Hand-over after the visit to the contract inspection company

They check filled ampoules and vials for drug makers, in rooms they run at their clients' plants, and they build their own equipment. They want an automatic visual inspection machine with a high-voltage leak test, 20 a year.

What they need:
- 12,000 containers an hour, 10 to 30 mm across, 35 to 100 mm high, up to 60 g. The first job is the 10R vial (ISO 8362-1): 24 mm across, at most 49 mm high when capped.
- Particles in the liquid must be told from marks on the glass. The leak test must cover the closure and the whole wall below the liquid.
- A container that has not positively passed must end up with the rejects, even after a fault.
- Trays are loaded and taken off by hand, 850 to 1,000 mm above the floor. A full tray must come away without stopping the machine.
- One person changes the format within an hour.
- Floor space 4.0 by 1.4 m; at most 1,100 kg.
- Supply: 400 V three-phase, 16 A IEC 60309 plug, 3.5 kW.
- Rooms are at 10 to 30 °C. Glass breaks and product spills; they wipe down with water and detergent.
- Guards to ISO 13857. Opening one cuts motion and high voltage.

They aim for 160,000 euros a machine in parts and labour.

Their workshop does sheet metal and general machining. It won't pay for moulds or castings at this volume. Its welded frames come out a few millimetres off, and it can't machine them afterwards.

**Design reasoning**

**0.3 seconds for each container**

12,000 an hour is one container every 0.3 s. To tell a particle from a scratch, the liquid must move while the glass stands still: spin the container, stop it, take the picture. I want three looks at each one, so there are at least nine steps between loading and unloading.

A continuously turning carousel needs cameras or mirrors that follow it, which the price won't bear. An indexing turret lets three fixed cameras do the work. I split the cycle into 0.12 s of movement and 0.18 s of rest. Halving the movement would take eight times the peak power, and the supply gives 3.5 kW for everything.

The turret has 24 stations on a 180 mm radius, a pitch of 47.1 mm, so 30 mm containers stand 17 mm apart. Twelve on the same radius would need 30° steps and nearly twice the torque, beyond the drive's continuous rating. Thirty-six at the same pitch need a 270 mm radius and make the machine 1,420 mm wide, over the limit.

**Turning the turret**

With a smooth motion law, 15° in 0.12 s peaks at 220°/s and about 100 rad/s². I estimate the inertia at just under 1 kg m², so the peak is 98 N m and the mean 44. A 750 W servo gives 22 N m after its 10:1 gearbox; a 40-tooth pinion on a 120-tooth gear makes that 66 N m rated and 198 peak. The hollow shaft runs in two 32010 taper roller bearings, sealed and greased.

A fixed 35 mm column stands inside the shaft. It carries the back lights and the upper head, so no slip ring is needed.

**Spin, stop, look**

A motor for each spindle means 24 motors and a slip ring. Three 200 W servos cost far less: each drives a flat belt whose back rubs the spindle resting there. At 80 N a run and a 6° bend, the belt presses with 2 × 80 × sin 3° = 8 N. With friction of 0.5 on a 12 mm radius that is 0.05 N m, enough to bring about 11 kg mm² to 3,000 rpm in 0.07 s. One step later a sprung laminate shoe stops the spindle, and it still holds it at the camera.

A cup on a sprung rod presses each cap down with 8 N. A fixed cam lifts the cups clear where containers enter and leave, and by 32 mm between those places. For other heights, a handwheel on an M16 screw moves the whole head 65 mm. Each camera looks down on a 45° mirror inside a narrow tower.

**Past 35 kV without metal**

A screw conveyor carries the containers from the exit star wheel to the sorter at a fixed pitch, one turn each. A steel core would put earthed metal 15 mm from the container's axis at the electrodes, and test current would leak into it. The core is therefore glass-epoxy.

It is 25 mm thick because the screw peaks at 880 rpm, or 14.7 Hz. I estimate its first bending mode at 22 Hz. That falls with the square of the diameter, so a 15 mm core would have about 8 Hz and whirl.

One acetal flight 800 mm long would grow about 1.6 mm over 20 K. Eight segments and an end piece, each pinned separately, grow under 0.2 mm each into 0.5 mm joints.

The track through both stations is one acetal bed, with no bare steel for 452 mm; the detection electrodes lie under a 3 mm skin. One electrode stands 3 mm over the cap, the other 3 mm beside the filled wall. Sheds on the electrode arms give 181 mm of creepage, where 35 kV asks for 175.

**A fault must reject**

Pushing bad containers out would let a dead ejector pass them. Here two servo pins push only good ones out of the 12-pocket sorting wheel, each past a gate that a spring keeps shut. Whatever stays in the wheel meets a fixed stripper and goes to the reject tray. A stroke out takes 0.14 s of the 0.18 s rest. The two good trays fill in turn, so one can be changed while the other fills.

**What the other axes ask**

| Axis | Needs, estimated | Has, rated |
|---|---|---|
| Screw | 1 N m | 3.6 N m |
| Sorting wheel | 1.2 N m (0.006 kg m² × 200 rad/s²) | 6 N m |
| Infeed belt, 16 kg of containers | 2 N m | 11 N m |
| Ejector | 10 N | 0.64 N m / 33 mm = 19 N |

The infeed and exit star wheels are geared to the turret through 10 N m overload clutches. An off-centre agitator breaks up arches of containers before the first wheel.

**Frames that come out crooked**

With frames a few millimetres off, alignment has to come from machined parts. A 25 mm aluminium deck locates turret, star wheels and cameras. The infeed and leak modules are pinned to it through docks; only then are their frames shimmed, by up to 8 mm, and bolted as they stand. A steel deck of the same thickness would add about 160 kg and bring the machine to some 1,125 kg.

With the trays at 925 mm, the deck lies at 790, and the turret drive and the controls are below it, away from spills. Each spindle has a dam and a drain, and the 14 cables through the deck have a sealed gland each.

**Made twenty at a time**

Without moulds, covers and frames are 304 sheet and box section, laser-cut, folded and welded. Flanges keep open corners so that each can be folded by itself. Guides and wheels are routed from acetal plate. Spindles and rods, 480 of each a year, are turned from free-cutting 303 bar. Panes are acrylic. Motors, bearings, clutches, cameras, high-voltage generators and controls are bought. Each servo has one hybrid cable for power and encoder.

**Building and serving it**

The cabin frame comes first, then the deck with its drive and the column, the lower disc and the lights. The leak and infeed modules dock next, then the screw and guides. The head goes on from above; canopy, doors and panels close the cabin, and the leak module's hood and the tray table follow. The turret drive comes down on its own plate while the column stays. For a new format, wheels, cap rail and four guides come off by hand knobs, the other guides by cap screws, the feed screw by its tailstock and a set screw, and each cup by one screw. Counters show the heights.

**Check against the brief**

- 12,000 an hour: met by calculation; the index torque is to be tested.
- Container range: head travel met, 35 to 100 mm. The electrode arms' screws are threaded over 155 mm, since 153 would stop the arms 1 mm short of the top. Only the 10R format set is sized so far. For 60 g containers, spin-up, braking and the push into a full tray have to be worked out.
- Particle detection: to be tested.
- Leak coverage: missed. Containers don't turn in the leak module, so the second electrode tests the wall on its own side only. The first tests the closure only where spinning has left it wet. The leak module must lay the containers down, closure low, and roll each through a full turn under the electrodes; time, length and cost have to be worked out.
- Fault means reject: met by the layout for a dead ejector or a gate that stays shut; a gate stuck open is to be tested. Not shown for a result matched to the wrong container, after a restart for instance: how the controls prove each match has to be worked out.
- Tray height: met, 925 mm. Changing trays while running: met by the layout for the two good trays, but whether a person keeps up is to be tested, with 10R vials and with larger containers; missed for the single reject tray, which needs a pause. A third pin and gate at the sorting wheel must push rejects to a second reject tray meanwhile; the room for its lane and tray has to be worked out. A good tray holds only about 70 10R vials (280 × 140 / 24²) and fills in some 21 s, which ties a person to the trays; the buyer has to be asked whether one can be spared. Doubling its length would make the machine 4.08 m long.
- Format change in an hour: to be tested; the 24 cups take most of it.
- Floor space: met, 3.63 by 1.24 m over the handles. Mass: met by estimate, 965 kg.
- Supply: met by estimate without the service socket, 3.0 of 3.5 kW through a 16 A inlet (2.5 kW for the drives, under 0.5 for the 24 V supply). Missed with it, as its breaker passes 10 A, or 2.3 kW: the socket needs a 2 A breaker of its own, and the total has to be measured.
- 10 to 30 °C: met by calculation at the screw; the play of the acetal track bed and wheel gears has to be worked out. Spills, broken glass and wiping down with detergent: to be tested.
- Interlocks: met by design at the doors and the hood's lid; eleven guard switches and four stop buttons drop both contactors, which cut servos, belt and high voltage. How long turret, screw and wheels run on has to be measured against a hand's reach; if it is too long, doors and lid need locks. The 24 V of the agitator and the lane gates runs through the contactors too, since the PLC alone could fail to switch it off. Missed for the panels below, which open with a hex key and have no guard switches; they need them, in the same chain, and the places of switches, magnets and leads have to be worked out. Three stop buttons are on the operator's side, out of reach from the service side, which has the fourth.
- ISO 13857: met for the 10R, missed for tall or wide containers. For the 10R, the infeed opening lies 207 mm from the wheel, where 200 is asked. At the outfeed, the nearest ejector pin comes to about 205 mm; the lane cover is 86 mm long for this, as 76 would leave about 195. Containers over about 60 mm high need openings longer than 65 mm, for which the standard asks 850 mm. It asks the same for those over 28 mm across and about 36 mm high, whose slots are wider than 30 mm. For both, the infeed tunnel must begin 850 mm before the wheel, and each tray needs a cover that unlocks only once a monitored shutter has closed its lane, which eats into the time for a change, only some 13 s with containers 30 mm across (280 × 140 / 30² × 0.3 s); whether shutter, lock and person manage it in that is to be tested.
- 160,000 euros: not costed. Fixed cameras, three shared spin drives and mould-free parts serve it.

Also open: creepage is only a few millimetres over what is asked, and has to be tested at 35 kV after a wipe-down. A lone vial 8 to 15 mm short of its pocket can be pinched; the queue sensor holds the index until the queue is full, and the clutch trips otherwise, at some 110 N on the glass (10 N m / 90 mm). Whether a vial survives that is to be tested, and how the last ones of a batch get in has to be worked out.

**Pins within reach, walls half tested**

The model below has none of the changes that are still needed. No machine goes out before hands are kept from wheels and pins with tall and wide containers too, every panel that opens cuts all motion and high voltage, the leak test reaches the closure and the whole wall, a full reject tray comes away without a pause, and the service socket has its own 2 A breaker.

design.py (build123d, millimetres) builds the pieces and their assembly, and ends with product, the parts list, where each made piece names the folder of its shop programs. Its other words: bodies: what moves as one, the first standing still; joins: how the copies of a body hold; joints: a tree, each at 0 in the pose drawn; stops: copies that meet at the end of a range; loops: pins that close a linkage; couples: gears, screws, belts and cables; followers: pushed along until they touch; springs: their two ends; cables: drawn only; order: each copy with the way it comes from, and how far; show: about six seconds of the product at work; carries: the load of its use; yearly: how many are made in a year; spec: the ratings, loads, sizes and flows of such a product; drives: what moves each axis; tools: tool points with their payload. Part 1 of 7:

FILE: design.py
"""Automatic ampoule and vial inspection machine with high-voltage leak test: 12,000 containers an hour.

Containers run along +x: infeed belt, star wheel, indexed turret with three camera stations, star wheel,
screw through two leak stations, sorting wheel, three trays. The origin is on the floor under the cabin's middle.
"""
import math
from collections import namedtuple
from functools import cache

from build123d import *


# ---------------------------------------------------------------- sizes

# Standard parts
PITCH = {3: 0.5, 4: 0.7, 5: 0.8, 6: 1, 8: 1.25, 10: 1.5, 16: 2, 25: 1.5}  # ISO 261, coarse; M25 to EN 60423
CLEARANCE = {3: 3.4, 4: 4.5, 5: 5.5, 6: 6.6, 8: 9, 10: 11}  # ISO 273, medium
CAP_HEAD = {3: 5.5, 4: 7, 5: 8.5, 6: 10, 8: 13, 10: 16}  # ISO 4762
BUTTON_HEAD = {3: 5.7, 4: 7.6, 5: 9.5, 6: 10.5, 8: 14}  # ISO 7380
HEX_NUT = {4: (7, 3.2), 6: (10, 5.2), 10: (16, 8.4), 16: (24, 14.8)}  # ISO 4032: across flats, high
HEX_KEY = {3: (2.5, 2, 1.5), 4: (3, 2.5, 2), 5: (4, 3, 2.5), 6: (5, 4, 3), 8: (6, 5, 4), 10: (8, 6, 5)}  # cap, low head, set screw
Bearing = namedtuple("Bearing", "bore outside width split")
B608, B625, B6002 = Bearing(8, 22, 7, 12.5), Bearing(5, 16, 5, 8.5), Bearing(15, 32, 9, 20.4)
B6005, B6200, B6802 = Bearing(25, 47, 12, 32), Bearing(10, 30, 9, 16.4), Bearing(15, 24, 5, 17.9)
B6010, B32010 = Bearing(50, 80, 16, 62), Bearing(50, 80, 20, 66)
Key = namedtuple("Key", "w h length sunk way")
TURRET_KEY, WHEEL_KEY, MOTOR_KEY = Key(14, 9, 20, 5.5, 3.8), Key(8, 7, 20, 4, 3.3), Key(5, 5, 18, 3, 2.3)  # DIN 6885, for shafts of 50, 25 and 14
WIDE_WASHER = {5: (15, 5.3, 1.2), 6: (18, 6.4, 1.6)}  # ISO 7093: outside, bore, thick
FLOAT_WASHER, FLOAT_HOLE, SHIM = (22, 6.6, 2), 12, (24, 4)  # ISO 7094, M6, over a hole with 3 of play all round; a pack of slotted shims is 0 to 8 thick as the welded frames ask
BARREL_PITCH, BARREL_L, BARREL_PLUG, BARREL_NUT = 1, 28, (14, 16), (13, 4)  # barrel sensors to IEC 60947-5-2, M8 x 1, with plug and ISO 4035 nut
THICK_WASHER = (17, 6.4, 3)  # DIN 7349, M6
SHOULDER_SCREW = (6, 16, 5, 9.5, 10, 4.5)  # ISO 7379: shoulder, thread and head, each with its length
NUT_D, NUT_OUTSIDE, NUT_H, NUT_PITCH = 50, 70, 11, 1.5  # DIN 981, KM10
DIN_RAIL = (35, 7.5, 760)  # EN 60715: wide, deep, long
SLIP, PILOT, TIGHT = 0.04, 0.1, 0.02  # what comes off a sliding shaft and a spigot, and the interference of a bearing's seat
LEAD = 0.5  # lead-in chamfer
RELIEF = 2  # width of a thread's relief
VIAL_D, VIAL_H, VIAL_CAP = 24, 49, 21  # ISO 8362-1, 10R, at the top of its tolerance: glass 45.5, stopper flange 3.3, ISO 8362-3 crimp cap 0.2

# Sheet and levels
THIN, SKIN, THICK, PLATE = 1.5, 2, 3, 5
BEND_R = {THIN: 1.5, SKIN: 2, THICK: 4, PLATE: 6.5}
FLOOR_GAP, DECK_Z, TRACK_Z, HEIGHT = 100, 790, 925, 1900
SEAM = 2

# Cabin
CABIN_X, CABIN_Y, CHAMFER, POST_FLAT = 595, 570, 90, 50  # half length, half width
POST_RETURN, POST_RETURN_LOW = 50, 24
BAY_X, BAY_Y = CABIN_X - CHAMFER - POST_FLAT, CABIN_Y - CHAMFER - POST_FLAT
POST_SCREW_Z = (200, 720)
LINTEL_Z, SILL_H, PLINTH_TOP = 1800, 30, 157
PANEL_Z, PANEL_DEPTH = (160, 757), 27
LOCK_X, LOCK_Z = (-400, 0, 400), (210, 705)
PLINTH_SCREW = (330, 125)
SIDE_SCREW_Y, SIDE_LOCK_Y = -404, -42
ISOLATOR_Z, ISOLATOR_D, BARREL_D = 630, 72, 44
ISOLATOR_BODY, ISOLATOR_SHAFT, ISOLATOR_PLATE = (50, 60, 60), (9, 6, 14), (104, 595, 722)  # the shaft: round, square, and its hole in plate and panel
SOCKET_AT, SOCKET_SIZE = (-200, 607), (56, 64, 22)
FAN_AT, FAN, FAN_HOLES = (-250, 540), 120, 105
INLET_AT, INLET_FLANGE, INLET_HOLES, INLET_BARREL = (700, 480), 75, 60, 54  # on the leak cabinet's fixed rear wall
INLET_SHROUD, INLET_KEY, INLET_PINS = (56.1, 48.8, 37), 61.3, (26.5, 5, 7)  # IEC 60309-2, 16 A, 3P+N+E: outside, inside, long; over the key; pin circle, pins, earth pin
Tube = namedtuple("Tube", "w h wall r")
CABIN_LEG, UPPER_RAIL, LOWER_RAIL = Tube(80, 80, 6, 8), Tube(40, 80, 6, 8), Tube(40, 120, 6, 8)
FOOT_PLATE_T, FOOT_PAD, FOOT_STEM, SMALL_PAD, SMALL_STEM = 12, 95, 16, 65, 10
LEG_INSET = CHAMFER / 2 + (THICK + CABIN_LEG.w / 2) * math.cos(math.radians(45))
RAIL_INSET = PANEL_DEPTH + UPPER_RAIL.w / 2
RAIL_SHORT = RAIL_INSET + CABIN_LEG.w / 2 / math.cos(math.radians(45))  # a rail's mitre lies this far in from the next wall
DECK_T = 25
DECK_UNDER = DECK_Z - SKIN - DECK_T
DECK_SCREW_X, DECK_SCREW_Y = (-330, 0, 330), (-250, 200)
CABLE_HOLE, BED_HOLE, COLUMN_PORT = 24, 15, 16
CORNER_WAY, BELT_MOTOR_WAY, AGITATOR_WAY, SIDE_DOOR_WAY, INFEED_SENSOR_WAY = (455, 450), (-300, 465), (-350, 465), (405, -450), (-405, 450)  # cable ways through the deck
DECK_GLAND, DECK_GLAND_THREAD, MOTOR_LEAD, SIGNAL_LEAD = (32, 20), 25, 9, 5.5  # across flats and high; each cable has a gland of its own, which seals on it
MOTOR_COLLAR, MOTOR_COLLAR_T = 74, 10  # seals the screw's motor to the deck
CONTROL_Y, CONTROL_Z, DIN_Z, DRIVE_Z = -320, (140, 750), 550, 350
CONTROL_WINDOW = (860, 40, 235)  # cable way: wide, high, level
CONTROL_FLANGE = (55, 37)  # deep, and to its holes

# Doors and fixed panes
PANE_T, PANE_INSET, DOOR_Z = 8, 2, (793, 1797)
HINGE_OUT, HINGE_IN, HINGE_Z = 6, 9, (909, 1741)  # the pivot stands out of the skin and in from the post
KNUCKLE_R, LEAF_W, LEAF_H, DOOR_SWING = 7, 36, 52, 110
TAPPING_PAD, PAD_HOLES = (42, 16), 26  # welded behind the sheet for a full thread
DOOR_HEEL, DOOR_W, SIDE_DOOR_W = 5, 440, 384
HANDLE_X, HANDLE_Z = 325, 1357
Bow = namedtuple("Bow", "bar centres high radius")
DOOR_BOW, FOLLOWER_BOW = Bow(12, 180, 42, 18), Bow(8, 60, 34, 12)
ROSE_D, ROSE_T = 20, 4
SWITCH, ACTUATOR, SWITCH_HOLES, SWITCH_FROM_EDGE = (56, 22, 20), (44, 8, 14), 30, 55
PANE_BLOCK, BLOCK_SCREW_Y = (30, 32, 20), 25
SHIELD_Y, SHIELD_SCREW_Z, SHIELD_EDGE = (-385, 120), (826, 1050, 1355, 1660), 22
INFEED_GAP = (64, 1040)  # the opening's front edge, which lets no finger in beside the infeed, and its top

# Turret
TURRET = (30, 0)
STATIONS, TURRET_R = 24, 180
STEP = 360 / STATIONS
VIAL_PITCH = 2 * math.pi * TURRET_R / STATIONS
ENTRY, EXIT, CAMERAS = 120, 60, (210, 270, 330)  # degrees round the turret
LOADED = range(9, 21)  # stations that hold a vial
MODULE, GEAR_T, GEAR_Z, STEEL_BACKLASH, PLASTIC_BACKLASH = 3, 20, 722, 0.07, 0.15
TURRET_TEETH, WHEEL_TEETH, PINION_TEETH = 120, 60, 40
GEAR_WINDOW_D, GEAR_WINDOW_R = 84, 108
PINION = (TURRET[0] + MODULE * (TURRET_TEETH + PINION_TEETH) / 2, TURRET[1])
GEAR_PLATE, GEAR_PLATE_Z, GEAR_PLATE_T = (220, 378, -105, 105), 690, 12
GEAR_PILLAR_D, MOTOR_PILLAR_R, COLUMN_PILLAR_R = 30, 85, 230
OILER_D, OILER_L, OILER_THREAD, OILER_ANGLE, WICK_D = 40, 48, 16, 40, 12  # its felt wick lies on the pinion
NIPPLE_THREAD, NIPPLE_Z, NIPPLE_ANGLE = 6, 825, 30  # DIN 71412
HOUSING_D, HOUSING_FLANGE, HOUSING_PCD, HOUSING_Z, FLANGE_T = 100, 150, 126, (746, 875), 12
LOWER_BEARING_Z, UPPER_BEARING_Z, SEAL_D, SEAL_W = 755, 843, 60, 8
SHAFT_Z, SHAFT_BORE, SHAFT_FLANGE, SHAFT_SPIGOT, SHAFT_PCD = (707, 912), 36, 100, 64, 82
COLUMN_D, COLUMN_WALL, COLUMN_Z, COLUMN_PORT_Z = 35, 5, (645, 1295), 945
STEADY_D, STEADY_L = 39, 20
SOCKET_D, SOCKET_FLANGE, SOCKET_PCD, SOCKET_SPIGOT = 56, 100, 80, 50  # the column's foot
PLATFORM_Z, PLATFORM_D, HORN_RELIEF = TRACK_Z, 26, 1  # flush with the track
RING_T, RING_R, DISC_T, DISC_R = 8, 160, 20, 198
WELL_D, WELL_FLOOR, WELL_DRAIN, DAM_D, DAM_TOP = PLATFORM_D + 1, 1.5, 5, 20, 3.5  # a dam stands round each spindle's hole, and a drain leads from the well to the rim
DRIP_D, DRIP_Z, PLATFORM_UNDER = 21.5, 2.5, 4  # the platform's skirt hangs 1 down over the dam
DISC_TOP = PLATFORM_Z - RING_T
DISC_Z, SPINDLE_Z, SPINDLE_WAY = DISC_TOP - DISC_T, DISC_TOP - 2 * B608.width, B608.outside - 5
WHORL_D, WHORL_Z, NECK_D, SPINDLE_THREAD = 24, (870, 890), 11, 6  # the spindle's pulley
SPANNER_HOLE, SPANNER_CENTRES = 2.5, 17  # for a pin spanner, in platform and whorl
PILLAR_D, PILLAR_R, PILLAR_L, PILLAR_BUSH_D, PILLAR_SPIGOT = 16, 146, 230, 18, 12
SCREEN_R, SCREEN_SIZE = 121, (26, 18, 110)
LIGHT_R, LIGHT_SIZE, LIGHT_PLATE_Z, LIGHT_PLATE_T = 90, (16, 56, 120), 1038, 6
COLLAR_D, COLLAR_H, COLLAR_PCD = 62, 20, 49

# Head
HEAD_RANGE = (35 - VIAL_H, 100 - VIAL_H)  # for containers 35 to 100 high
CARRIER_Z, CARRIER_R = 1068, 194
CARRIER_TOP = CARRIER_Z + DISC_T
RETAINER_D, RETAINER_T, RETAINER_PCD, RACE_CLEAR = 112, 4, 96, 73
SLEEVE_Z, SLEEVE_D, SLEEVE_FLANGE, SLEEVE_PCD = (1059, 1205), 52, 90, 72
HEAD_PIN_D, HEAD_PIN_L, HEAD_PIN_Z = 8, 16, 1183
CAM_PLATE_Z, CAM_PLATE_T = 1104, 8
CAM_Z = CAM_PLATE_Z + CAM_PLATE_T
CAM_R, CAM_MIDDLE, CAM_DWELL, CAM_RAMP, CAM_RUN_IN, CAM_LIFT = (155, 169), 90, 8, 32, 2, 32
CUP_D, CUP_H, CUP_CONE = 28, 16, (26, VIAL_CAP + 0.1, 2.5)  # the cone's mouth, throat and depth
OVERTRAVEL, ROD_STROKE = 2, 34  # an empty rod drops this much further
CUP_Z = PLATFORM_Z + VIAL_H - CUP_CONE[2] - OVERTRAVEL
ROD_Z = CUP_Z + CUP_H - B625.width
ROD_D, ROD_L, ROD_CLIP, ROD_PIN, PIN_L = 10, 155, 13, 147, 26
CLIP_GROOVE, CLIP_D, CLIP_T = 8, 16, 1  # DIN 6799
BUSH_D, BUSH_L, BUSH_FLANGE, BUSH_FLANGE_T = 18, 102, 22, 3
ROLLER_R = 163  # the roller's inner face
SPRING_D, SPRING_WIRE, SPRING_COILS, SPRING_FREE = 13, 0.9, 14, 105
SPRING_L = CARRIER_Z - BUSH_FLANGE_T - (ROD_Z + ROD_CLIP + CLIP_T)
CAM_LOW = ROD_Z + ROD_PIN - B625.outside / 2 - CAM_Z - 0.3
DRUM_R, DRUM_TOP, DRUM_LID_T, SKIRT_R, SKIRT_Z = 168, 1365, 6, 200, (1045, 1180)
TIE_D, TIE_R = 20, 110
JACK_D, JACK_Z, JACK_THREAD = 16, (1235, 1470), 105  # the height screw
JACK_NUT_D, JACK_NUT_H, JACK_NUT_SKIRT, THRUST_D, THRUST_H = 50, 24, 20, 34, 16
COLLAR_PIN = (6, 32)  # through thrust collar and height screw, it carries the head in double shear
Counter = namedtuple("Counter", "bore w l high hub")
HEAD_COUNTER, ARM_COUNTER = Counter(JACK_D, 52, 66, 44, 28), Counter(8, 34, 42, 26, 16)
COUNTER_HUB_H = 12
HANDWHEEL_D, HANDWHEEL_H, GRIP_H = 125, 68, 60

# Spin units and camera towers
BRACKET_Z, BRACKET_T, STANDOFF_D = 858, 8, 20
SPIN_PLATE = [(174, -72), (252, -72), (252, 68), (229, 68), (196, 125), (160, 105), (174, 68)]
SPIN_POSTS, SPIN_WAY = [(240, 18), (240, 52)], (283, -8)  # the last: radius and angle of the motor's cable hole
PULLEY_D, SPIN_BELT_T, SPIN_BELT_W, SPIN_BELT_Z = 30, 2, 8, 875
PULLEY_R = TURRET_R + WHORL_D / 2 + SPIN_BELT_T + PULLEY_D / 2 + 0.5  # the spindles pass both pulleys by 0.5
MOTOR_ANGLE, IDLER_ANGLE, PULLEY_Z = -11, 5.5, (868, 894)  # the belt bends 6 degrees round the spindle and presses with 8 N
SHOE_R, SHOE_BACK, SHOE_W, SHOE_T, SHOE_ARC, SHOE_LEAD = TURRET_R + WHORL_D / 2, 214, 78, 15, 9, 2.5  # the face runs this many degrees each way, then falls back
SHOE_PIN, SHOE_TRAVEL, ABUTMENT = (205, 12), (-1, 3), (218, 230, 64)
Coil = namedtuple("Coil", "d wire coils free fitted")
BRAKE_SPRING, BRAKE_SPRING_V, SPRING_POCKET = Coil(6, 0.7, 12, 28, 18), 25, (6.2, 7)  # 12 N each
Motor = namedtuple("Motor", "square length gear_d gear_l pilot pcd shaft shaft_l")
MOTOR_FLANGE_T = 8
SPIN_MOTOR, SORTER_MOTOR, TURRET_MOTOR = Motor(60, 67, 0, 0, 50, 70, 14, 35), Motor(60, 95, 64, 70, 40, 52, 14, 45), Motor(80, 165, 90, 105, 60, 76, 25, 51)
TOWER_R, TOWER_W, TOWER_DEPTH, TOWER_TOP, MAST_T = 235, 100, 95, 1270, 12
MAST_WINDOW, TOWER_WAY = (44, 912, 1030), (70, 28)  # the camera's cable rises beside the mirror
MIRROR_Z, MIRROR_SIZE, MIRROR_SLOPE = 905, (100, 40, 3), 108  # the optical axis meets the vial's middle
MIRROR_LEG, MIRROR_SCREW, MIRROR_RANGE = 56, (11, 18), (-6, 27)  # slots set it on the middle of other containers
CAMERA_Z, CAMERA, CAMERA_L, CAMERA_BLOCK_T, LENS_D, LENS_L = 1160, 29, 44, 25, 34, 46  # C-mount

# Star wheels, track and screw
POCKETS, WHEEL_R, WHEEL_T, WHEEL_Z, POCKET_D = 12, 90, 15, 939, 24.4
SORTER_RIM, SORTER_T, SORTER_POCKET = 95, 10, 25.6  # the sorting wheel reaches past the vial's middle
SORTER_Z = WHEEL_Z + WHEEL_T - SORTER_T
WHEEL_HOUSING_D, WHEEL_FLANGE, WHEEL_PCD, WHEEL_HOUSING_TOP = 62, 98, 80, 900
HUB_D, HUB_T, HUB_NECK, HUB_SPIGOT, DRIVE_PIN_D, DRIVE_PIN_R = 70, 12, 31, 25, 6, 25
CONE_H, KNOB_D, KNOB_H, KNOB_THREAD = 22, 50, 36, 10
CLUTCH_D, CLUTCH_SEAT, CLUTCH_PCD, CLUTCH_Z = 80, 47, 64, 716
END_WASHER, WHEEL_SPACER, FLAT_SENSOR = (34, 2.5), (30, 26), (18, 52, 12)
TRACK_T, GUIDE_T, LANE_W, WHEEL_GAP = 4, 30, 25, 1  # the guides reach the vial's shoulder, and step down to pass under the wheels
CHANNEL_R = WHEEL_R + LANE_W / 2
WHEEL_Y = TURRET[1] + (TURRET_R + WHEEL_R) * math.sin(math.radians(EXIT))
INFEED_WHEEL = (TURRET[0] + (TURRET_R + WHEEL_R) * math.cos(math.radians(ENTRY)), WHEEL_Y)
EXIT_WHEEL = (TURRET[0] + (TURRET_R + WHEEL_R) * math.cos(math.radians(EXIT)), WHEEL_Y)
SORTER = (EXIT_WHEEL[0] + 17 * VIAL_PITCH, WHEEL_Y)
TRACK_Y = WHEEL_Y + WHEEL_R
TRACK_START, TRACK_END, TRACK_SIDES = -174, 1285, (270, 332)
INSULATED_X, TRACK_LAP, TRACK_GAP = (530, 982), 18, 0.5  # no steel lies in this length of track; both steel tracks end in rebates of the electrode bed
CABIN_TRACK_POSTS = [(-155, 185), (-150, 340), (30, 275), (310, 282), (490, 282)]
LEAK_TRACK_POSTS = [(1010, 102), (1090, 375), (1160, 110), (1160, 375)]
GUIDE_RAIL_W, TRANSFER_LIP, GUIDE_JOINT = 26, (6, 100), -160
NOSE_Z, NOSE_SPACER = 942, (8, 5.3, 2)  # a roller is the corner between lane and wheel, and leads in a vial that is up to 6 short of home
SCREW_D, SCREW_END_D, SCREW_ROOT, CORE_D, CLOCK_PIN = 50, 40, 29, 25, (5, 31)  # the thinner end clears the sorting wheel
CORE_JOURNAL, CORE_FILLET = B6802.bore, 2  # the core's ends, in the gearmotor's hub and the tail bearing
GROOVE_FLAT, GROOVE_ANGLE = 8.4, 35  # flat flanks touch an upright vial 5 above and below its centre of mass
SEGMENT_L, SEGMENTS = 2 * VIAL_PITCH, 8  # short segments suit the lathe
SEGMENT_GAP = 0.5  # each is pinned by itself, and has this room to grow along the glass-epoxy core
SCREW_Y, SCREW_Z = TRACK_Y + (POCKET_D + SCREW_ROOT + 1) / 2, TRACK_Z + 21
SCREW_X = EXIT_WHEEL[0]  # the flights run from the exit wheel's last dwell to the sorting wheel's first
BEVEL_X, BEVEL_BOX, BEVEL_FEET, CORE_PIN = 30, 64, (42, 48), (5, 20)
TAILSTOCK_X, TAILSTOCK_T, TAILSTOCK_W, CORE_X = 1018, 16, 34, (53, 1026)
TAILSTOCK_FOOT, TAILSTOCK_HOLES = (50, 12), (27, 42)  # undone from above, it frees the screw, which is a format part
EJECT_ANGLES, EJECT_PIVOT, EJECT_SWING, EJECT_STROKE = (30, 0), (89.5, 31), 54, 50  # the stroke starts 1 from a 24 mm vial and puts it clear of the next
EJECT_BACK = 13  # the pin parks so many degrees further back for a 30 mm container, whose wheel carries it 3 further in
LEVER, LEVER_R, LEVER_Z, EJECT_PIN, EJECT_SLOT = (56, 28, 16), 33, 884, (5, 55), 6.5
LAST_BRANCH, LAST_BRANCH_R, LANE_SLANT, LANE_BEND, LANE_Y = -22, 50, 15, 60, (350, 250, 150)
MOUTH_RAMP = (2.5, 6, 16)  # a lane's far corner stands this far back, and leads a vial home again between these degrees
GATE_W, GATE_FOOT, GATE_Z, GATE_SLOT, GATE_STROKE = 24, 46, (TRACK_Z - 9.5, TRACK_Z + 12), (9.5, 10), 13
SOLENOID_R, SOLENOID, SOLENOID_HOLES, PLUNGER_D = 140, (32, 60), 44, 8
CAP_RAIL_Z, CAP_RAIL_T, CAP_RAIL_LEAD = TRACK_Z + VIAL_H + 2, 5, 2  # 2 over the highest crimp cap and 1 over a flip-off cap
CAP_RAIL_X, CAP_RAIL_Y, CAP_SPACER_D = (EXIT_WHEEL[0] - 15, SORTER[0] + 15, 1265), (283, 336), 12

# Leak module
LEAK_X, LEAK_Y, LEAK_Z = (597, 1422), (20, 480), (110, 795)
LEAK_MID = sum(LEAK_Y) / 2
LEAK_LEG, LEAK_RAIL, LEAK_LEG_X = Tube(50, 100, 5, 7), Tube(50, 50, 5, 7), (622, 1383)
COVER_X, COVER_Z, COVER_DEPTH, COVER_LOCK = (650, 1355), (161, 661), 20, 55
LUG, LUG_T = (78, 40), 6
LINK_Y, LINK_Z = (100, 400), (180, 702)  # bolts between the frames
BEAM_T, BEAM_STEP, BEAM_END, BRACKET_END = 12, 1192, 1412, 1840
BEAM_SCREWS, BEAM_PINS, BEAM_PIN = 32, 12, (5, 20)  # centres of each pair, and the pin
STRAP, STRAP_SCREWS = (200, 24), (25, 55, 85)  # ties each bracket to its beam, under the table
END_WALL_SCREW, WELD_BUSH = (55, 771), (12, 5, 12)
CROSS_BAR = (50, 20)
BED_X, BED_Z, BED_T = (540, 1190), 880, 15  # the plate that the hood stands on
HOOD_BAR, HOOD_TOP, HOOD_BACK, HOOD_PANE_T, HOOD_R = 45, 1222, 412, 6, 20
HOOD_STAY, STAY_SCREW_Y, STAY_Z, LID_HEEL = 20, (140, 348), 1198, 13
LID_HINGE_X, LID_HINGE, LID_SWING = (662, 891, 1120), (45, 26, 4, 5), 110  # long, leaf, thick, knuckle radius
SPOUT_Y, SPOUT_Z, SPOUT_L, SPOUT_R = (125, 375), (990, 1071), 86, 12  # the small cover over the lanes; its length keeps a hand 205 from the nearest ejector pin
LEAK_STATIONS = (EXIT_WHEEL[0] + 11 * VIAL_PITCH, EXIT_WHEEL[0] + 13 * VIAL_PITCH)
HOLDER, HOLDER_Y, HOLDER_Z, HOLDER_BASE = 60, 233, (930, 1090), (205, 70)
HOLDER_WINDOW, HOLDER_POCKET = (20, 1012, 1076), 38
ARM_D, ARM_Z, ARM_L, ARM_SCREW_D, ARM_SCREW_Y = 30, 1018, 111, 8, 241
SHED_D, SHED_CORE, SHED_T, SHED_GAP, SHED_START, SHEDS = 44, 15, 2.5, 4, 39.5, 5  # 181 of creepage or more, where 35 kV ask 175
ELECTRODE_D, ELECTRODE_L, ELECTRODE_TIP, SPARK_GAP = 6, 106, 24, 3  # the tip is plain and polished
NUT_FLAT_L, NUT_FLAT_H = 42.5, 12  # the flat for an electrode's lock nut: long, and high over the arm's axis
ROD_SHIFT, ROD_SLOT = (-6, 7), ELECTRODE_D + 0.2  # a slot sets the second rod off containers 30 down to 10 across; the widest run 3 further forward, clear of the screw's root
NUT_POCKET, NUT_POCKET_FLOOR = (10.2, 12, 3), 8  # keeps its lower nut from turning: wide, long, corner, and under the arm's axis
ELECTRODE_Y, ELECTRODE_Z = (TRACK_Y, TRACK_Y - (VIAL_D + ELECTRODE_D) / 2 - SPARK_GAP), (TRACK_Z + VIAL_H + SPARK_GAP, TRACK_Z + 4)
ARM_LEVELS, ARM_RANGES = (ARM_Z, ARM_Z + HEAD_RANGE[0]), (HEAD_RANGE, (0, HEAD_RANGE[1] - HEAD_RANGE[0]))
ROD_SLEEVE_D, ROD_SLEEVE_Z = 11, (TRACK_Z + 33, ARM_LEVELS[1] - ARM_D / 2)
ROD_BAY, CAP_RAIL_BAY = (14, TRACK_Z + 2), (56, 314)  # air round the second rod: across and floor in the guide rail, long and rear edge in the cap rail
EARTHING_SPRING = Coil(6, 0.7, 26, 54, 45)  # earths the arm's screw
ELECTRODE_BED_X, ELECTRODE_BED_W, SCREW_RELIEF = (INSULATED_X[0] - TRACK_LAP, INSULATED_X[1] + TRACK_LAP), 88, 32
BED_FIN, BED_GROOVE, BED_GROOVES = 7, (8, 28), 2  # wide and deep, in both sides: 188 of creepage from the second rod's bay to the leak bed
BUTTON_D, BUTTON_H, BUTTON_SKIN, BUTTON_TIGHT = 20, 16, 3, 0.08  # the skin over a detection electrode bears 60 kV, and passes the high frequency with 3 pF
HOOD_FILLER, FILLER_AT, LID_HANDLE_Z = (20, 40), (585, 408), 960
STAR_D, STAR_H = 52, 30
SCREEN_X, SCREEN_Y, SCREEN_TOP, SCREEN_T = (898, 1140), 74, 1005, 10
SENSOR_AT, SENSOR_HOLES = (943, 964), (42, 20)
POCKET_EYE, SENSOR_PLATE = (SORTER[0] - VIAL_PITCH, TRACK_Z + VIAL_H - 4), (888, 974, 944, 994)  # it looks past the sorter's cone at the cap in the last dwell before the wheel
SENSOR_DROP = 13  # four more threads set its plate so much lower, for containers 35 to 46 high
LANE_EYE = (1166, -2)  # a sensor over each lane counts the vial that was sent there; x, and off the lane's last line
OZONE_SENSOR_AT, FLOW_SWITCH_AT, SENSOR_THREAD = (1062, 51), (628, 110), 8
BLOWER_AT, BLOWER_D, DUCT_D, DUCT_Z = (760, 132), 104, 50, 700
GENERATOR, GENERATOR_X, GENERATOR_Y, HV_OUTLET, HV_WAY_Y = (120, 180, 150), (760, 920), 260, (60, 40), 391
BED_WAYS = {"ozone": (1110, 51), "lid": (830, 387), "flow": (680, 110), "lanes": (1154, 76)}  # cable holes
GLAND_AT, GLAND, GLAND_THREAD, GLAND_PITCH = (880, 50), (27, 34, 6), 16, 1.5  # across flats, high, bore; thread to EN 60423
BOARD, BOARD_HOLES, BOARD_AT, BOARD_LIFT = (90, 60, 1.6), (80, 50), [(1130, 190), (1130, 310)], 8

# Tray table
TABLE_X, TABLE_Y, TABLE_EDGE = (1294, 1937), (-110, 610), 27
TABLE_TOP = TRACK_Z - SKIN
TRAY_X, TRAY_W, TRAY_H, TRAY_NOSE = (1286, 1732), 144, 57, 28
DIVIDER_END, DIVIDER_TOP, DIVIDER_T = 1640, 995, 8
TRAY_Y = [LEAK_MID + k * (TRAY_W + DIVIDER_T + 1) for k in (-1, 0, 1)]
FOLLOWER, FOLLOWER_X = (110, 134, 60), (1422, 1400, 1495)
FLAG, FLAG_Z = (14, 34, 6), 14  # marks the reject tray
TRAY_PEG, TRAY_SENSOR_X, PEG_NOTCH = (1714, 40), 1690, (18, 6)
TRAY_HEEL, TRAY_LIP, LIP_RELIEF = 8, (128, 12), (3, 7)  # the lip is wide and high, its reliefs wide and long
SLIDE_X, SLIDE_W, SLIDE_EAR, SLIDE_SLOT, SLIDE_STOWED = 14, 106, 12, SKIN + 0.4, (-30, 114)  # the slide that shuts a full tray, and its slit in the follower

# Infeed
INFEED_X, INFEED_Y, INFEED_TOP = (-1687, -597), (70, 426), 857
INFEED_MID = sum(INFEED_Y) / 2
INFEED_TUBE, INFEED_LEG_X, INFEED_BASE_T = Tube(40, 40, 5, 7), (-1605, -1240, -617), 10
INFEED_FOOT_X, INFEED_FOOT_IN = (-1610, -680), 76
SIDE_T, SIDE_TOP = 12, 930
SIDE_END, SIDE_NOTCH = -168, (-228, 870)  # the notch clears the first spin unit
CONVEYOR_W = INFEED_Y[1] - INFEED_Y[0] - 2 * SIDE_T
TIE_BAR_X = (-1540, -1050, -680, -400)
DOCK, DOCK_PIN, DOCK_PINS, DOCK_SCREWS = (20, 286), (8, 24), 105, (130, 60)  # pins and screws stand this far off the middle
DOCK_X = (TIE_BAR_X[-1] + (CROSS_BAR[0] + DOCK[0]) / 2, 580)
ROLLER_X, ROLLER_D, ROLLER_L, BELT_T, BELT_W = (-950, -190), 40, 280, 2, 316  # the belt carries each vial right into the wheel's pocket
ROLLER_Z = TRACK_Z - BELT_T - ROLLER_D / 2
ROLLER_BLOCK, ROLLER_BLOCK_HOLES = (102, 42, 12), (48, 88)  # measured back from the shaft
CROWN = (39, 80)  # each roller's ends taper to this diameter over this length, and keep the belt in the middle
ROLLER_BORE, ROLLER_CONE_L, ROLLER_SPIGOT, SPIGOT_TIGHT = 28, 22, (30, 24), 0.06  # a tube with a cone pressed into each end: the belt loads the shaft only beside its bearings
ROLLER_JOINT_D = CROWN[0] + (ROLLER_D - CROWN[0]) * ROLLER_CONE_L / CROWN[1]
TAKE_UP, JACK_LUG, JACK_LUG_GAP, JACK_OUT = 5, (20, 42, 16), 8, 7  # two screws push the tail roller this far each way, 0.6% of the belt's length
SHELF_X, SHELF_FRONT, SHELF_T, SHELF_LIP = (-1440, -1285, -1185), -180, 25, 6
STOP_RAIL, STOP_RAIL_X, STOP_RAIL_LIFT = (30, 15), -1315, 8
FUNNEL_T, TUNNEL_X, TUNNEL_TOP, TUNNEL_LAP = 25, (-CABIN_X, -400), 1038, 16
FRONT_FUNNEL, REAR_FUNNEL = (-930, -680), -720  # where the walls slant
TRAY_DOOR, DOOR_LEAD = (SHELF_X[2], SHELF_X[2] + TRAY_W + 10), 12  # here the rear wall is open, level with the loading plate
AGITATOR_X, AGITATOR_D, AGITATOR_T, AGITATOR_Z, AGITATOR_THROW = -480, 160, 20, 933, 1  # its gap to the bay stays between 1 and 3, and takes no finger (ISO 13857: under 4)
AGITATOR_AT = (AGITATOR_X, WHEEL_Y + (LANE_W + AGITATOR_D) / 2 + AGITATOR_THROW)
AGITATOR_BAY, BAY_OPENING, LANE_LEAD = AGITATOR_D / 2 + AGITATOR_THROW + 1, 40, (35, 3)
AGITATOR_MOTOR, AGITATOR_PLATE, AGITATOR_SCREWS = Motor(60, 35, 60, 35, 32, 46, 14, 30), (144, 41, 72), 110
GATEWAY = (32, TRACK_Z + 103)  # width and top of the guards' openings for the largest container
FORMAT_GATE, GATE_PLATE = (26, TRACK_Z + VIAL_H + 4), (80, 1032, 1005)  # format plates close them to the container: ISO 13857 asks 200 behind such an opening
PANEL_PC, PANEL_PC_Z, STAND_Z, STAND_WAY, STAND_PORT = (400, 340, 70), 1330, (560, 1410), (-1170, 500), 25

UP, DOWN, LEFT, RIGHT, FRONT, REAR = (0, 0, 1), (0, 0, -1), (-1, 0, 0), (1, 0, 0), (0, -1, 0), (0, 1, 0)
CUT = Mode.SUBTRACT
BASE = (Align.CENTER, Align.CENTER, Align.MIN)


# ---------------------------------------------------------------- places and screw patterns

AT = {}  # where the copies of each piece stand
SCREWS = {}  # each pattern of screws, with the pieces that it passes and those that it is tapped into
Screws = namedtuple("Screws", "kind d length through into grip")
CAP, BUTTON, SUNK, GRUB, LOCK, CAPTIVE, THUMB = "ISO4762", "ISO7380", "ISO10642", "ISO4026", "lock", "captive", "thumb"


def at(x, y, z, way=UP):
    """A place whose z axis points that way; its y axis is upright where it can be."""
    across = (1, 0, 0) if way[2] else (-way[1], way[0], 0)
    return Plane((x, y, z), across, way).location


def turn(angle):
    return Rot(0, 0, angle)


def polar(radius, angle, centre=(0, 0)):
    return (centre[0] + radius * math.cos(math.radians(angle)), centre[1] + radius * math.sin(math.radians(angle)))


def each(places, *offsets):
    return [place * offset for place in places for offset in offsets]


def bolt_circle(centre, pcd, count, z, way=UP, start=0):
    return [at(*polar(pcd / 2, start + k * 360 / count, centre), z, way) for k in range(count)]


def screws(name, kind, d, length, places, through, into, grip=0):
    AT[name] = places
    SCREWS[name] = Screws(kind, d, length, through.split(", "), into.split(", "), grip)


def under_heads(pattern, depth):
    """Where a nut or pad lies behind what the screws of that pattern pass."""
    return each(AT[pattern], at(0, 0, -depth, DOWN))


def bearing(name, places):
    AT[f"{name} inner ring"] = AT[f"{name} outer ring"] = places


def middle(pair):
    return (pair[0] + pair[1]) / 2


def size(pair):
    return pair[1] - pair[0]


def cam_height(angle):
    """The lift cam's track over its base: a dwell between two harmonic ramps."""
    part = min(max((abs(angle - CAM_MIDDLE) - CAM_DWELL) / CAM_RAMP, 0), 1)
    return CAM_LOW + CAM_LIFT * (1 + math.cos(math.pi * part)) / 2


def rod_lift(station):
    """How far a vial or the cam holds that station's rod over its lower stop."""
    r = B625.outside / 2
    rim = [r * k / 100 for k in range(-70, 71)]
    centre = max(cam_height(station * STEP + math.degrees(math.atan(t / ROLLER_R))) + math.sqrt(r * r - t * t) for t in rim)
    return max(CAM_Z + centre - ROD_Z - ROD_PIN, OVERTRAVEL * (station in LOADED))


# Cabin frame and canopy
BOTH = (-1, 1)
CORNERS = [(1, -1, -45), (1, 1, 45), (-1, 1, 135), (-1, -1, 225)]
FACES, SIDES = [turn(0) * Pos(0, -CABIN_Y), turn(180) * Pos(0, -CABIN_Y)], [turn(90) * Pos(0, -CABIN_X), turn(270) * Pos(0, -CABIN_X)]
LEGS = [Pos(sx * (CABIN_X - LEG_INSET), sy * (CABIN_Y - LEG_INSET)) * turn(a) for sx, sy, a in CORNERS]
POSTS = each(LEGS, Pos(CABIN_LEG.w / 2 + THICK, 0))
AT["Cabin leg"] = each(LEGS, Pos(0, 0, FLOOR_GAP + FOOT_PLATE_T))
AT["Cabin foot plate"] = each(LEGS, Pos(0, 0, FLOOR_GAP))
UPPER_RAIL_Z, LOWER_RAIL_Z = DECK_UNDER - UPPER_RAIL.h / 2, FLOOR_GAP + FOOT_PLATE_T + LOWER_RAIL.h / 2
AT["Upper front rail"], AT["Upper side rail"] = (each(walls, Pos(0, RAIL_INSET, UPPER_RAIL_Z)) for walls in (FACES, SIDES))
AT["Lower front rail"], AT["Lower side rail"] = (each(walls, Pos(0, RAIL_INSET, LOWER_RAIL_Z)) for walls in (FACES, SIDES))
AT["Cabin floor"] = [Pos(0, 0, FLOOR_GAP + FOOT_PLATE_T - THICK)]
AT["Deck"], AT["Deck skin"] = [Pos(0, 0, DECK_UNDER)], [Pos(0, 0, DECK_Z)]
screws("Deck screw", BUTTON, 6, 35, each(FACES, *(at(x, RAIL_INSET, DECK_Z) for x in DECK_SCREW_X)) + each(SIDES, *(at(y, RAIL_INSET, DECK_Z) for y in DECK_SCREW_Y)),
       "Deck skin, Deck", "Upper front rail, Upper side rail")
SPIN_WAYS = [polar(SPIN_WAY[0], a - 2 * STEP + SPIN_WAY[1], TURRET) for a in CAMERAS]
CAMERA_WAYS = [polar(TOWER_WAY[1], a + 90, polar(TOWER_R + TOWER_WAY[0], a, TURRET)) for a in CAMERAS]
AT["Motor gland"] = [Pos(x, y, DECK_Z) for x, y in (*SPIN_WAYS, BELT_MOTOR_WAY)]
AT["Signal gland"] = [Pos(x, y, DECK_Z) for x, y in (*CAMERA_WAYS, AGITATOR_WAY, SIDE_DOOR_WAY, INFEED_SENSOR_WAY, *((a * CORNER_WAY[0], b * CORNER_WAY[1]) for a in BOTH for b in BOTH))]
# Both modules take their place from the machined deck, each on a pinned dock, so that the track and the screw's bearings are in line within 0.2.
# Their feet are then wound down, and their welded frames are shimmed and bolted to the cabin's as they stand
AT["Infeed dock"], AT["Leak dock"] = ([Pos(x, INFEED_MID, DECK_Z)] for x in DOCK_X)
DOCKS, DOCK_FACE, DOCK_TOP = AT["Infeed dock"] + AT["Leak dock"], at(DOCK_X[0] - DOCK[0] / 2, INFEED_MID, INFEED_TOP + CROSS_BAR[1] / 2, RIGHT), at(DOCK_X[1], INFEED_MID, BED_Z - BED_T, DOWN)
AT["Dock pin"] = each(DOCKS, *(Pos(0, s * DOCK_PINS, -DOCK_PIN[1] / 2) for s in BOTH))
AT["Dock pin"] += each([DOCK_FACE, DOCK_TOP * turn(90)], *(Pos(s * DOCK_PINS, 0, -DOCK_PIN[1] / 2) for s in BOTH))
screws("Dock screw", CAP, 6, 40, each(DOCKS, *(at(0, s * DOCK_SCREWS[0], DECK_UNDER - DECK_Z, DOWN) for s in BOTH)), "Deck, Deck skin", "Infeed dock, Leak dock")
screws("Infeed dock screw", CAP, 6, 35, [DOCK_FACE * Pos(s * DOCK_SCREWS[1], 0, DOCK[0]) for s in BOTH], "Infeed dock", "Conveyor tie bar")
screws("Leak dock screw", CAP, 6, 25, [Pos(DOCK_X[1], INFEED_MID + s * DOCK_SCREWS[0], BED_Z) for s in BOTH], "Leak bed", "Leak dock")
AT["Corner post"] = each(POSTS, Pos(0, 0, FLOOR_GAP))
AT["Front lintel"], AT["Side lintel"] = (each(walls, Pos(0, 0, LINTEL_Z)) for walls in (FACES, SIDES))
AT["Roof"] = [Pos(0, 0, HEIGHT - SKIN)]
screws("Post screw", BUTTON, 6, 10, each(POSTS, *(at(0, 0, z, RIGHT) for z in POST_SCREW_Z)), "Corner post", "Cabin leg")

# Cabin panels
RIGHT_PANEL_Y, LEFT_PANEL_Y, SIDE_PANEL_Z = (SEAM - BAY_Y, LEAK_Y[0] - 2 * SEAM), (SEAM - BAY_Y, INFEED_Y[0] - 2 * SEAM), (FLOOR_GAP, PANEL_Z[1])
AT["Front panel"], AT["Rear panel"] = ([face * at(0, 0, middle(PANEL_Z), FRONT)] for face in FACES)
AT["Plinth"] = each(FACES, at(0, 0, middle((FLOOR_GAP, PLINTH_TOP)), FRONT))
AT["Right panel"] = [at(CABIN_X, middle(RIGHT_PANEL_Y), middle(SIDE_PANEL_Z), RIGHT)]
AT["Left panel"] = [at(-CABIN_X, middle(LEFT_PANEL_Y), middle(SIDE_PANEL_Z), LEFT)]
screws("Panel fastener", LOCK, 6, PANEL_DEPTH + 8, each(FACES, *(at(x, 0, z, FRONT) for x in LOCK_X for z in LOCK_Z)) + [at(s * CABIN_X, SIDE_LOCK_Y, LOCK_Z[0], (s, 0, 0)) for s in BOTH],
       "Front panel, Rear panel, Right panel, Left panel", "Upper front rail, Lower front rail, Lower side rail", PANEL_DEPTH)
screws("Plinth screw", CAPTIVE, 5, PANEL_DEPTH + 6,
       each(FACES, *(at(s * PLINTH_SCREW[0], 0, PLINTH_SCREW[1], FRONT) for s in BOTH)) + [at(s * CABIN_X, SIDE_SCREW_Y, z, (s, 0, 0)) for s in BOTH for z in POST_SCREW_Z],
       "Plinth, Right panel, Left panel", "Lower front rail, Upper side rail, Lower side rail", PANEL_DEPTH)
# The main switch stands on the frame; its handle comes away with the front panel
AT["Isolator bezel"] = AT["Isolator knob"] = [at(0, -CABIN_Y, ISOLATOR_Z, FRONT)]
AT["Isolator"] = AT["Isolator shaft"] = AT["Isolator plate"] = [at(0, PANEL_DEPTH - CABIN_Y, ISOLATOR_Z, FRONT)]
screws("Isolator plate screw", BUTTON, 5, 10, [at(s * 35, PANEL_DEPTH - THICK - CABIN_Y, LOCK_Z[1], FRONT) for s in BOTH], "Isolator plate", "Upper front rail")
AT["Service socket"] = [at(CABIN_X, *SOCKET_AT, RIGHT)]
AT["Mains inlet"] = [at(INLET_AT[0], LEAK_Y[1], INLET_AT[1], REAR)]
screws("Fitting screw", BUTTON, 4, 12, each(AT["Mains inlet"], *(Pos(a * INLET_HOLES / 2, b * INLET_HOLES / 2, 6) for a in BOTH for b in BOTH))
       + each(AT["Service socket"], *(Pos(a * 22, b * 26, 6) for a in BOTH for b in BOTH)), "Service socket, Mains inlet, Leak rear skin, Right panel", "")
AT["Fitting nut"] = under_heads("Fitting screw", 6 + SKIN)
screws("Isolator screw", BUTTON, 4, 10, each(AT["Isolator"], *(Pos(0, s * 22, THICK) for s in BOTH)), "Isolator plate", "Isolator", THICK)
screws("Bezel screw", BUTTON, 4, 8, each(AT["Isolator bezel"], *(at(s * 18, 0, -SKIN, DOWN) for s in BOTH)), "Front panel", "Isolator bezel", SKIN)
AT["Cabinet fan"] = [at(FAN_AT[0], CABIN_Y - SKIN, FAN_AT[1], FRONT)]

screws("Fan screw", BUTTON, 4, 10, each(AT["Cabinet fan"], *(at(a * FAN_HOLES / 2, b * FAN_HOLES / 2, -SKIN, DOWN) for a in BOTH for b in BOTH)), "Rear panel", "Cabinet fan", SKIN)

# Doors: the pivot, the hand (1 if the pane lies toward +x of the pivot) and the pane's width
DOORS = [(face * Pos(-hand * (BAY_X - HINGE_IN), -HINGE_OUT), hand, DOOR_W) for hand in (1, -1) for face in FACES] + [(SIDES[0] * Pos(HINGE_IN - BAY_Y, -HINGE_OUT), 1, SIDE_DOOR_W)]
PANE_OUT = HINGE_OUT + PANE_INSET
PANE_IN = PANE_OUT + PANE_T
PANES = [pivot * Pos(0, PANE_OUT + PANE_T / 2, DOOR_Z[0]) * turn(90 - 90 * hand) for pivot, hand, _ in DOORS]
AT["Door pane"], AT["Side door pane"] = PANES[:4], PANES[4:]
for side, sign in (("Left", 1), ("Right", -1)):
    AT[f"{side} hinge pin leaf"] = AT[f"{side} hinge door leaf"] = [pivot * Pos(0, 0, z) for pivot, hand, _ in DOORS if hand == sign for z in HINGE_Z]
screws("Hinge screw", BUTTON, 5, 12, [pivot * at(hand * (THICK - HINGE_IN), 38, z - drop, (hand, 0, 0)) for pivot, hand, _ in DOORS for z in HINGE_Z for drop in (12, 12 + PAD_HOLES)],
       "Left hinge pin leaf, Right hinge pin leaf, Corner post", "")
screws("Door leaf screw", BUTTON, 5, 16, [pivot * at(hand * 24, PANE_IN, z + rise, REAR) for pivot, hand, _ in DOORS for z in HINGE_Z for rise in (13, 39)],
       "Door pane, Side door pane", "Left hinge door leaf, Right hinge door leaf", PANE_T)
HANDLES = [pivot * Pos(hand * HANDLE_X, PANE_OUT, HANDLE_Z) for pivot, hand, _ in DOORS]
AT["Door handle"] = each(HANDLES, at(0, -ROSE_T, 0, FRONT))
AT["Handle rose"] = each(HANDLES, *(at(0, 0, s * DOOR_BOW.centres / 2, FRONT) for s in BOTH))
screws("Handle screw", BUTTON, 6, 20, each(HANDLES, *(at(0, PANE_T, s * DOOR_BOW.centres / 2, REAR) for s in BOTH)), "Door pane, Side door pane, Handle rose", "Door handle")
# Each door shuts against a switch with a holding magnet at both its free corners: neither can be pushed in
DOOR_EDGES = [pivot * Pos(hand * (DOOR_HEEL + wide - SWITCH_FROM_EDGE), PANE_IN) for pivot, hand, wide in DOORS]
LID, SILL = len(DOORS), len(DOORS) + 1  # the lid's switch, and the first of the lower ones
CATCHES = each(DOOR_EDGES, Pos(0, 0, LINTEL_Z)) + [Pos(LID_HINGE_X[1], HOOD_BACK - HOOD_PANE_T, BED_Z) * Rot(180, 0, 0)] + each(DOOR_EDGES, Pos(0, 0, DECK_Z) * Rot(0, 180, 0))
AT["Switch magnet"] = each(CATCHES, Pos(0, 0, -SWITCH[2]))
AT["Guard switch"] = each(CATCHES, Pos(0, ACTUATOR[1], -SWITCH[2]))
screws("Magnet screw", BUTTON, 4, 12, [magnet * at(s * SWITCH_HOLES / 2, -(HOOD_PANE_T if k == LID else PANE_T), ACTUATOR[2] / 2, FRONT) for k, magnet in enumerate(AT["Switch magnet"]) for s in BOTH],
       "Door pane, Side door pane, Hood lid", "Switch magnet", PANE_T)
SWITCH_SCREWS = [at(s * SWITCH_HOLES / 2, SWITCH[1] / 2, 0, DOWN) for s in BOTH]
screws("Switch screw", CAP, 3, 25, each(AT["Guard switch"][:SILL], *SWITCH_SCREWS), "Guard switch", "Front lintel, Side lintel, Leak bed")
screws("Sill switch screw", CAP, 3, 30, each(AT["Guard switch"][SILL:], *SWITCH_SCREWS), "Deck skin", "Deck")

# Fixed panes; a block's -y face lies on the pane, its underside on what carries it
GLASS_X, HOOD_GLASS_Y, HOOD_UNDER = CABIN_X - PANE_INSET - PANE_T, LEAK_Y[0] + PANE_INSET + HOOD_PANE_T, HOOD_TOP - HOOD_BAR
AT["Right pane"], AT["Left pane"] = [at(GLASS_X, 0, DECK_Z, RIGHT)], [at(-GLASS_X - PANE_T, 0, DECK_Z, RIGHT)]
BLOCKS = [((GLASS_X, 20, LINTEL_Z), LEFT, DOWN), ((GLASS_X, BAY_Y, 1720), LEFT, FRONT), ((GLASS_X, BAY_Y, 1280), LEFT, FRONT), ((GLASS_X, -5, DECK_Z), LEFT, UP),
          ((-GLASS_X, -406, LINTEL_Z), RIGHT, DOWN), ((-GLASS_X, BAY_Y, 1720), RIGHT, FRONT), ((-GLASS_X, BAY_Y, 1280), RIGHT, FRONT), ((-GLASS_X, -406, DECK_Z), RIGHT, UP),
          ((620, HOOD_GLASS_Y, HOOD_UNDER), REAR, DOWN), ((1104, HOOD_GLASS_Y, HOOD_UNDER), REAR, DOWN), ((BED_X[1] - HOOD_BAR, HOOD_GLASS_Y, 950), REAR, LEFT),
          ((BED_X[0] + HOOD_BAR, HOOD_GLASS_Y, 900), REAR, RIGHT)]  # the last backs the hood pane's fourth corner against a push
AT["Pane block"] = [Plane(origin, Vector(inward).cross(Vector(off)), off).location for origin, inward, off in BLOCKS]
screws("Block screw", CAP, 5, 30, each(AT["Pane block"], Pos(0, BLOCK_SCREW_Y, PANE_BLOCK[2])), "Pane block, Deck skin, Side lintel, Corner post", "Deck, Hood rail, Hood post")
CANOPY_BLOCKS = (0, 1, 2, 4, 5, 6)
AT["Tapping pad"] = [at(*place.position, tuple(round(v) for v in place.z_axis.direction)) * turn(-90) for place in under_heads("Hinge screw", 2 * THICK)[::2]]
AT["Tapping pad"] += [under_heads("Block screw", PANE_BLOCK[2] + THICK)[k] for k in CANOPY_BLOCKS]
screws("Pane screw", BUTTON, 5, 16, each(AT["Pane block"][:8], at(0, -PANE_T, PANE_BLOCK[2] / 2, FRONT)), "Right pane, Left pane", "")
screws("Hood pane screw", BUTTON, 5, 16, each(AT["Pane block"][8:11], at(0, -HOOD_PANE_T, PANE_BLOCK[2] / 2, FRONT)) + [at(BED_X[1], y, STAY_Z, RIGHT) for y in STAY_SCREW_Y],
       "Hood front pane, Hood end pane", "Pane block, Hood stay")
AT["Light shield"] = [at(-GLASS_X, 0, DECK_Z, RIGHT)]
screws("Shield screw", BUTTON, 3, 10, [at(THICK - GLASS_X, y, z, RIGHT) for y in (SHIELD_Y[0] + SHIELD_EDGE, SHIELD_Y[1] - SHIELD_EDGE) for z in SHIELD_SCREW_Z[y > INFEED_GAP[0]:]], "Light shield", "Left pane")
SENSOR_BAR_Y = (SHIELD_Y[1] + SEAM, BAY_Y - SEAM)
AT["Sensor bar"] = [Pos(HOOD_STAY / 2 - GLASS_X, middle(SENSOR_BAR_Y), HOOD_UNDER)]
screws("Sensor bar screw", BUTTON, 5, 16, each(AT["Sensor bar"], *(at(-HOOD_STAY / 2 - PANE_T, s * 130, HOOD_BAR / 2, LEFT) for s in BOTH)), "Left pane", "Sensor bar")
AT["Infeed sensor"] = [at(HOOD_STAY / 2 - GLASS_X, WHEEL_Y + 6, HOOD_UNDER, DOWN)]  # the turret waits while the queue is short
screws("Infeed sensor screw", CAP, 4, 20, each(AT["Infeed sensor"], Pos(0, -18, 12), Pos(0, 18, 12)), "Infeed sensor", "Sensor bar")

# Control plate: x along the rail, and each unit's width, height and depth
RAIL_UNITS = {"Breaker": ([-340], 72, 85, 70), "Contactor": ([-270, -220], 45, 80, 90), "Terminal block": ([-120], 130, 55, 45), "Control breaker": ([-10], 36, 85, 70),
              "Power supply": ([80], 60, 125, 115), "Safety relay": ([135], 23, 100, 110), "PLC": ([260], 210, 100, 75)}
PLATE_UNITS = {"Servo drive": ([65 * k - 415 for k in range(8)], 55, 150, 150), "Inverter": ([115], 72, 150, 130), "Vision computer": ([290], 240, 150, 110)}
CONTROL_W = 2 * (CABIN_X - RAIL_INSET - SHIM[1]) - UPPER_RAIL.w
AT["Control plate"] = [at(0, CONTROL_Y, middle(CONTROL_Z), FRONT)]
CONTROL_SEATS = [at(s * (CONTROL_W / 2 + SHIM[1]), CONTROL_Y + CONTROL_FLANGE[1], z, (-s, 0, 0)) for s in BOTH for z in (LOWER_RAIL_Z, UPPER_RAIL_Z)]
screws("Control plate screw", CAP, 6, 20, each(CONTROL_SEATS, Pos(0, 0, SHIM[1] + PLATE + FLOAT_WASHER[2])), "Control plate", "Upper side rail, Lower side rail")
AT["Mounting rail"] = [at(0, CONTROL_Y, DIN_Z, FRONT)]
screws("Mounting rail screw", BUTTON, 5, 8, each(AT["Mounting rail"], *(Pos(x, 0, 1) for x in (-360, 0, 360))), "Mounting rail", "Control plate")
screws("Earth screw", CAP, 5, 8, [at(450, CONTROL_Y, DIN_Z - 90, FRONT), at(880, 160, BED_Z - BED_T, DOWN)], "", "Control plate, Leak bed")
for unit, (spots, *_) in RAIL_UNITS.items():
    AT[unit] = [at(x, CONTROL_Y - DIN_RAIL[1], DIN_Z, FRONT) for x in spots]
for unit, (spots, *_) in PLATE_UNITS.items():
    AT[unit] = [at(x, CONTROL_Y, DRIVE_Z, FRONT) for x in spots]
screws("Drive screw", CAP, 5, 10, [place * Pos(0, s * (high / 2 + 9), 4) for unit, (_, _, high, _) in PLATE_UNITS.items() for place in AT[unit] for s in BOTH], ", ".join(PLATE_UNITS), "Control plate")

# Turret bearing and gear train
AXIS = Pos(*TURRET)
MOTOR_PILLARS, COLUMN_PILLARS = [polar(MOTOR_PILLAR_R, a, PINION) for a in (-80, 0, 80)], [polar(COLUMN_PILLAR_R, a, TURRET) for a in (90, 225, 315)]
WHEELS = [Pos(*INFEED_WHEEL), Pos(*EXIT_WHEEL)]
GEAR_TOP = GEAR_Z + GEAR_T
AT["Turret housing"] = [AXIS * Pos(0, 0, DECK_Z)]
screws("Housing screw", CAP, 8, 30, bolt_circle(TURRET, HOUSING_PCD, 6, DECK_Z + FLANGE_T) + each(WHEELS, *bolt_circle((0, 0), WHEEL_PCD, 4, DECK_Z + FLANGE_T, start=45)),
       "Turret housing, Wheel housing, Deck skin", "Deck")
bearing("Turret bearing", [AXIS * Pos(0, 0, z) for z in (UPPER_BEARING_Z, LOWER_BEARING_Z)])
AT["Bearing spacer"] = [AXIS * Pos(0, 0, LOWER_BEARING_Z + B32010.width)]
AT["Lip seal"] = [AXIS * Pos(0, 0, z) for z in (HOUSING_Z[1] - SEAL_W, HOUSING_Z[0])]
AT["Grease nipple"] = [AXIS * turn(NIPPLE_ANGLE) * at(HOUSING_D / 2, 0, NIPPLE_Z, RIGHT)]
AT["Turret shaft"] = [AXIS * Pos(0, 0, SHAFT_Z[0])]
AT["Steady bush"] = [AXIS * Pos(0, 0, SHAFT_Z[1] - STEADY_L)]
AT["Gear spacer"], AT["Turret gear"] = [AXIS * Pos(0, 0, GEAR_TOP)], [AXIS * Pos(0, 0, GEAR_Z)]
AT["Lock nut"] = [AXIS * Pos(0, 0, z - NUT_H) for z in (GEAR_Z, CARRIER_TOP - B6010.width)]
AT["Turret key"], AT["Wheel key"] = (each(places, at(b.bore / 2 - key.sunk, 0, GEAR_Z + GEAR_T / 2, RIGHT)) for places, b, key in (([AXIS], B32010, TURRET_KEY), (WHEELS, B6005, WHEEL_KEY)))
AT["Gear plate"], AT["Column plate"] = [Pos(*PINION, GEAR_PLATE_Z)], [AXIS * Pos(0, 0, GEAR_PLATE_Z)]  # the drive comes down on its own plate, and the column stays
AT["Gear pillar"] = [Pos(x, y, GEAR_PLATE_Z + GEAR_PLATE_T) for x, y in MOTOR_PILLARS + COLUMN_PILLARS]
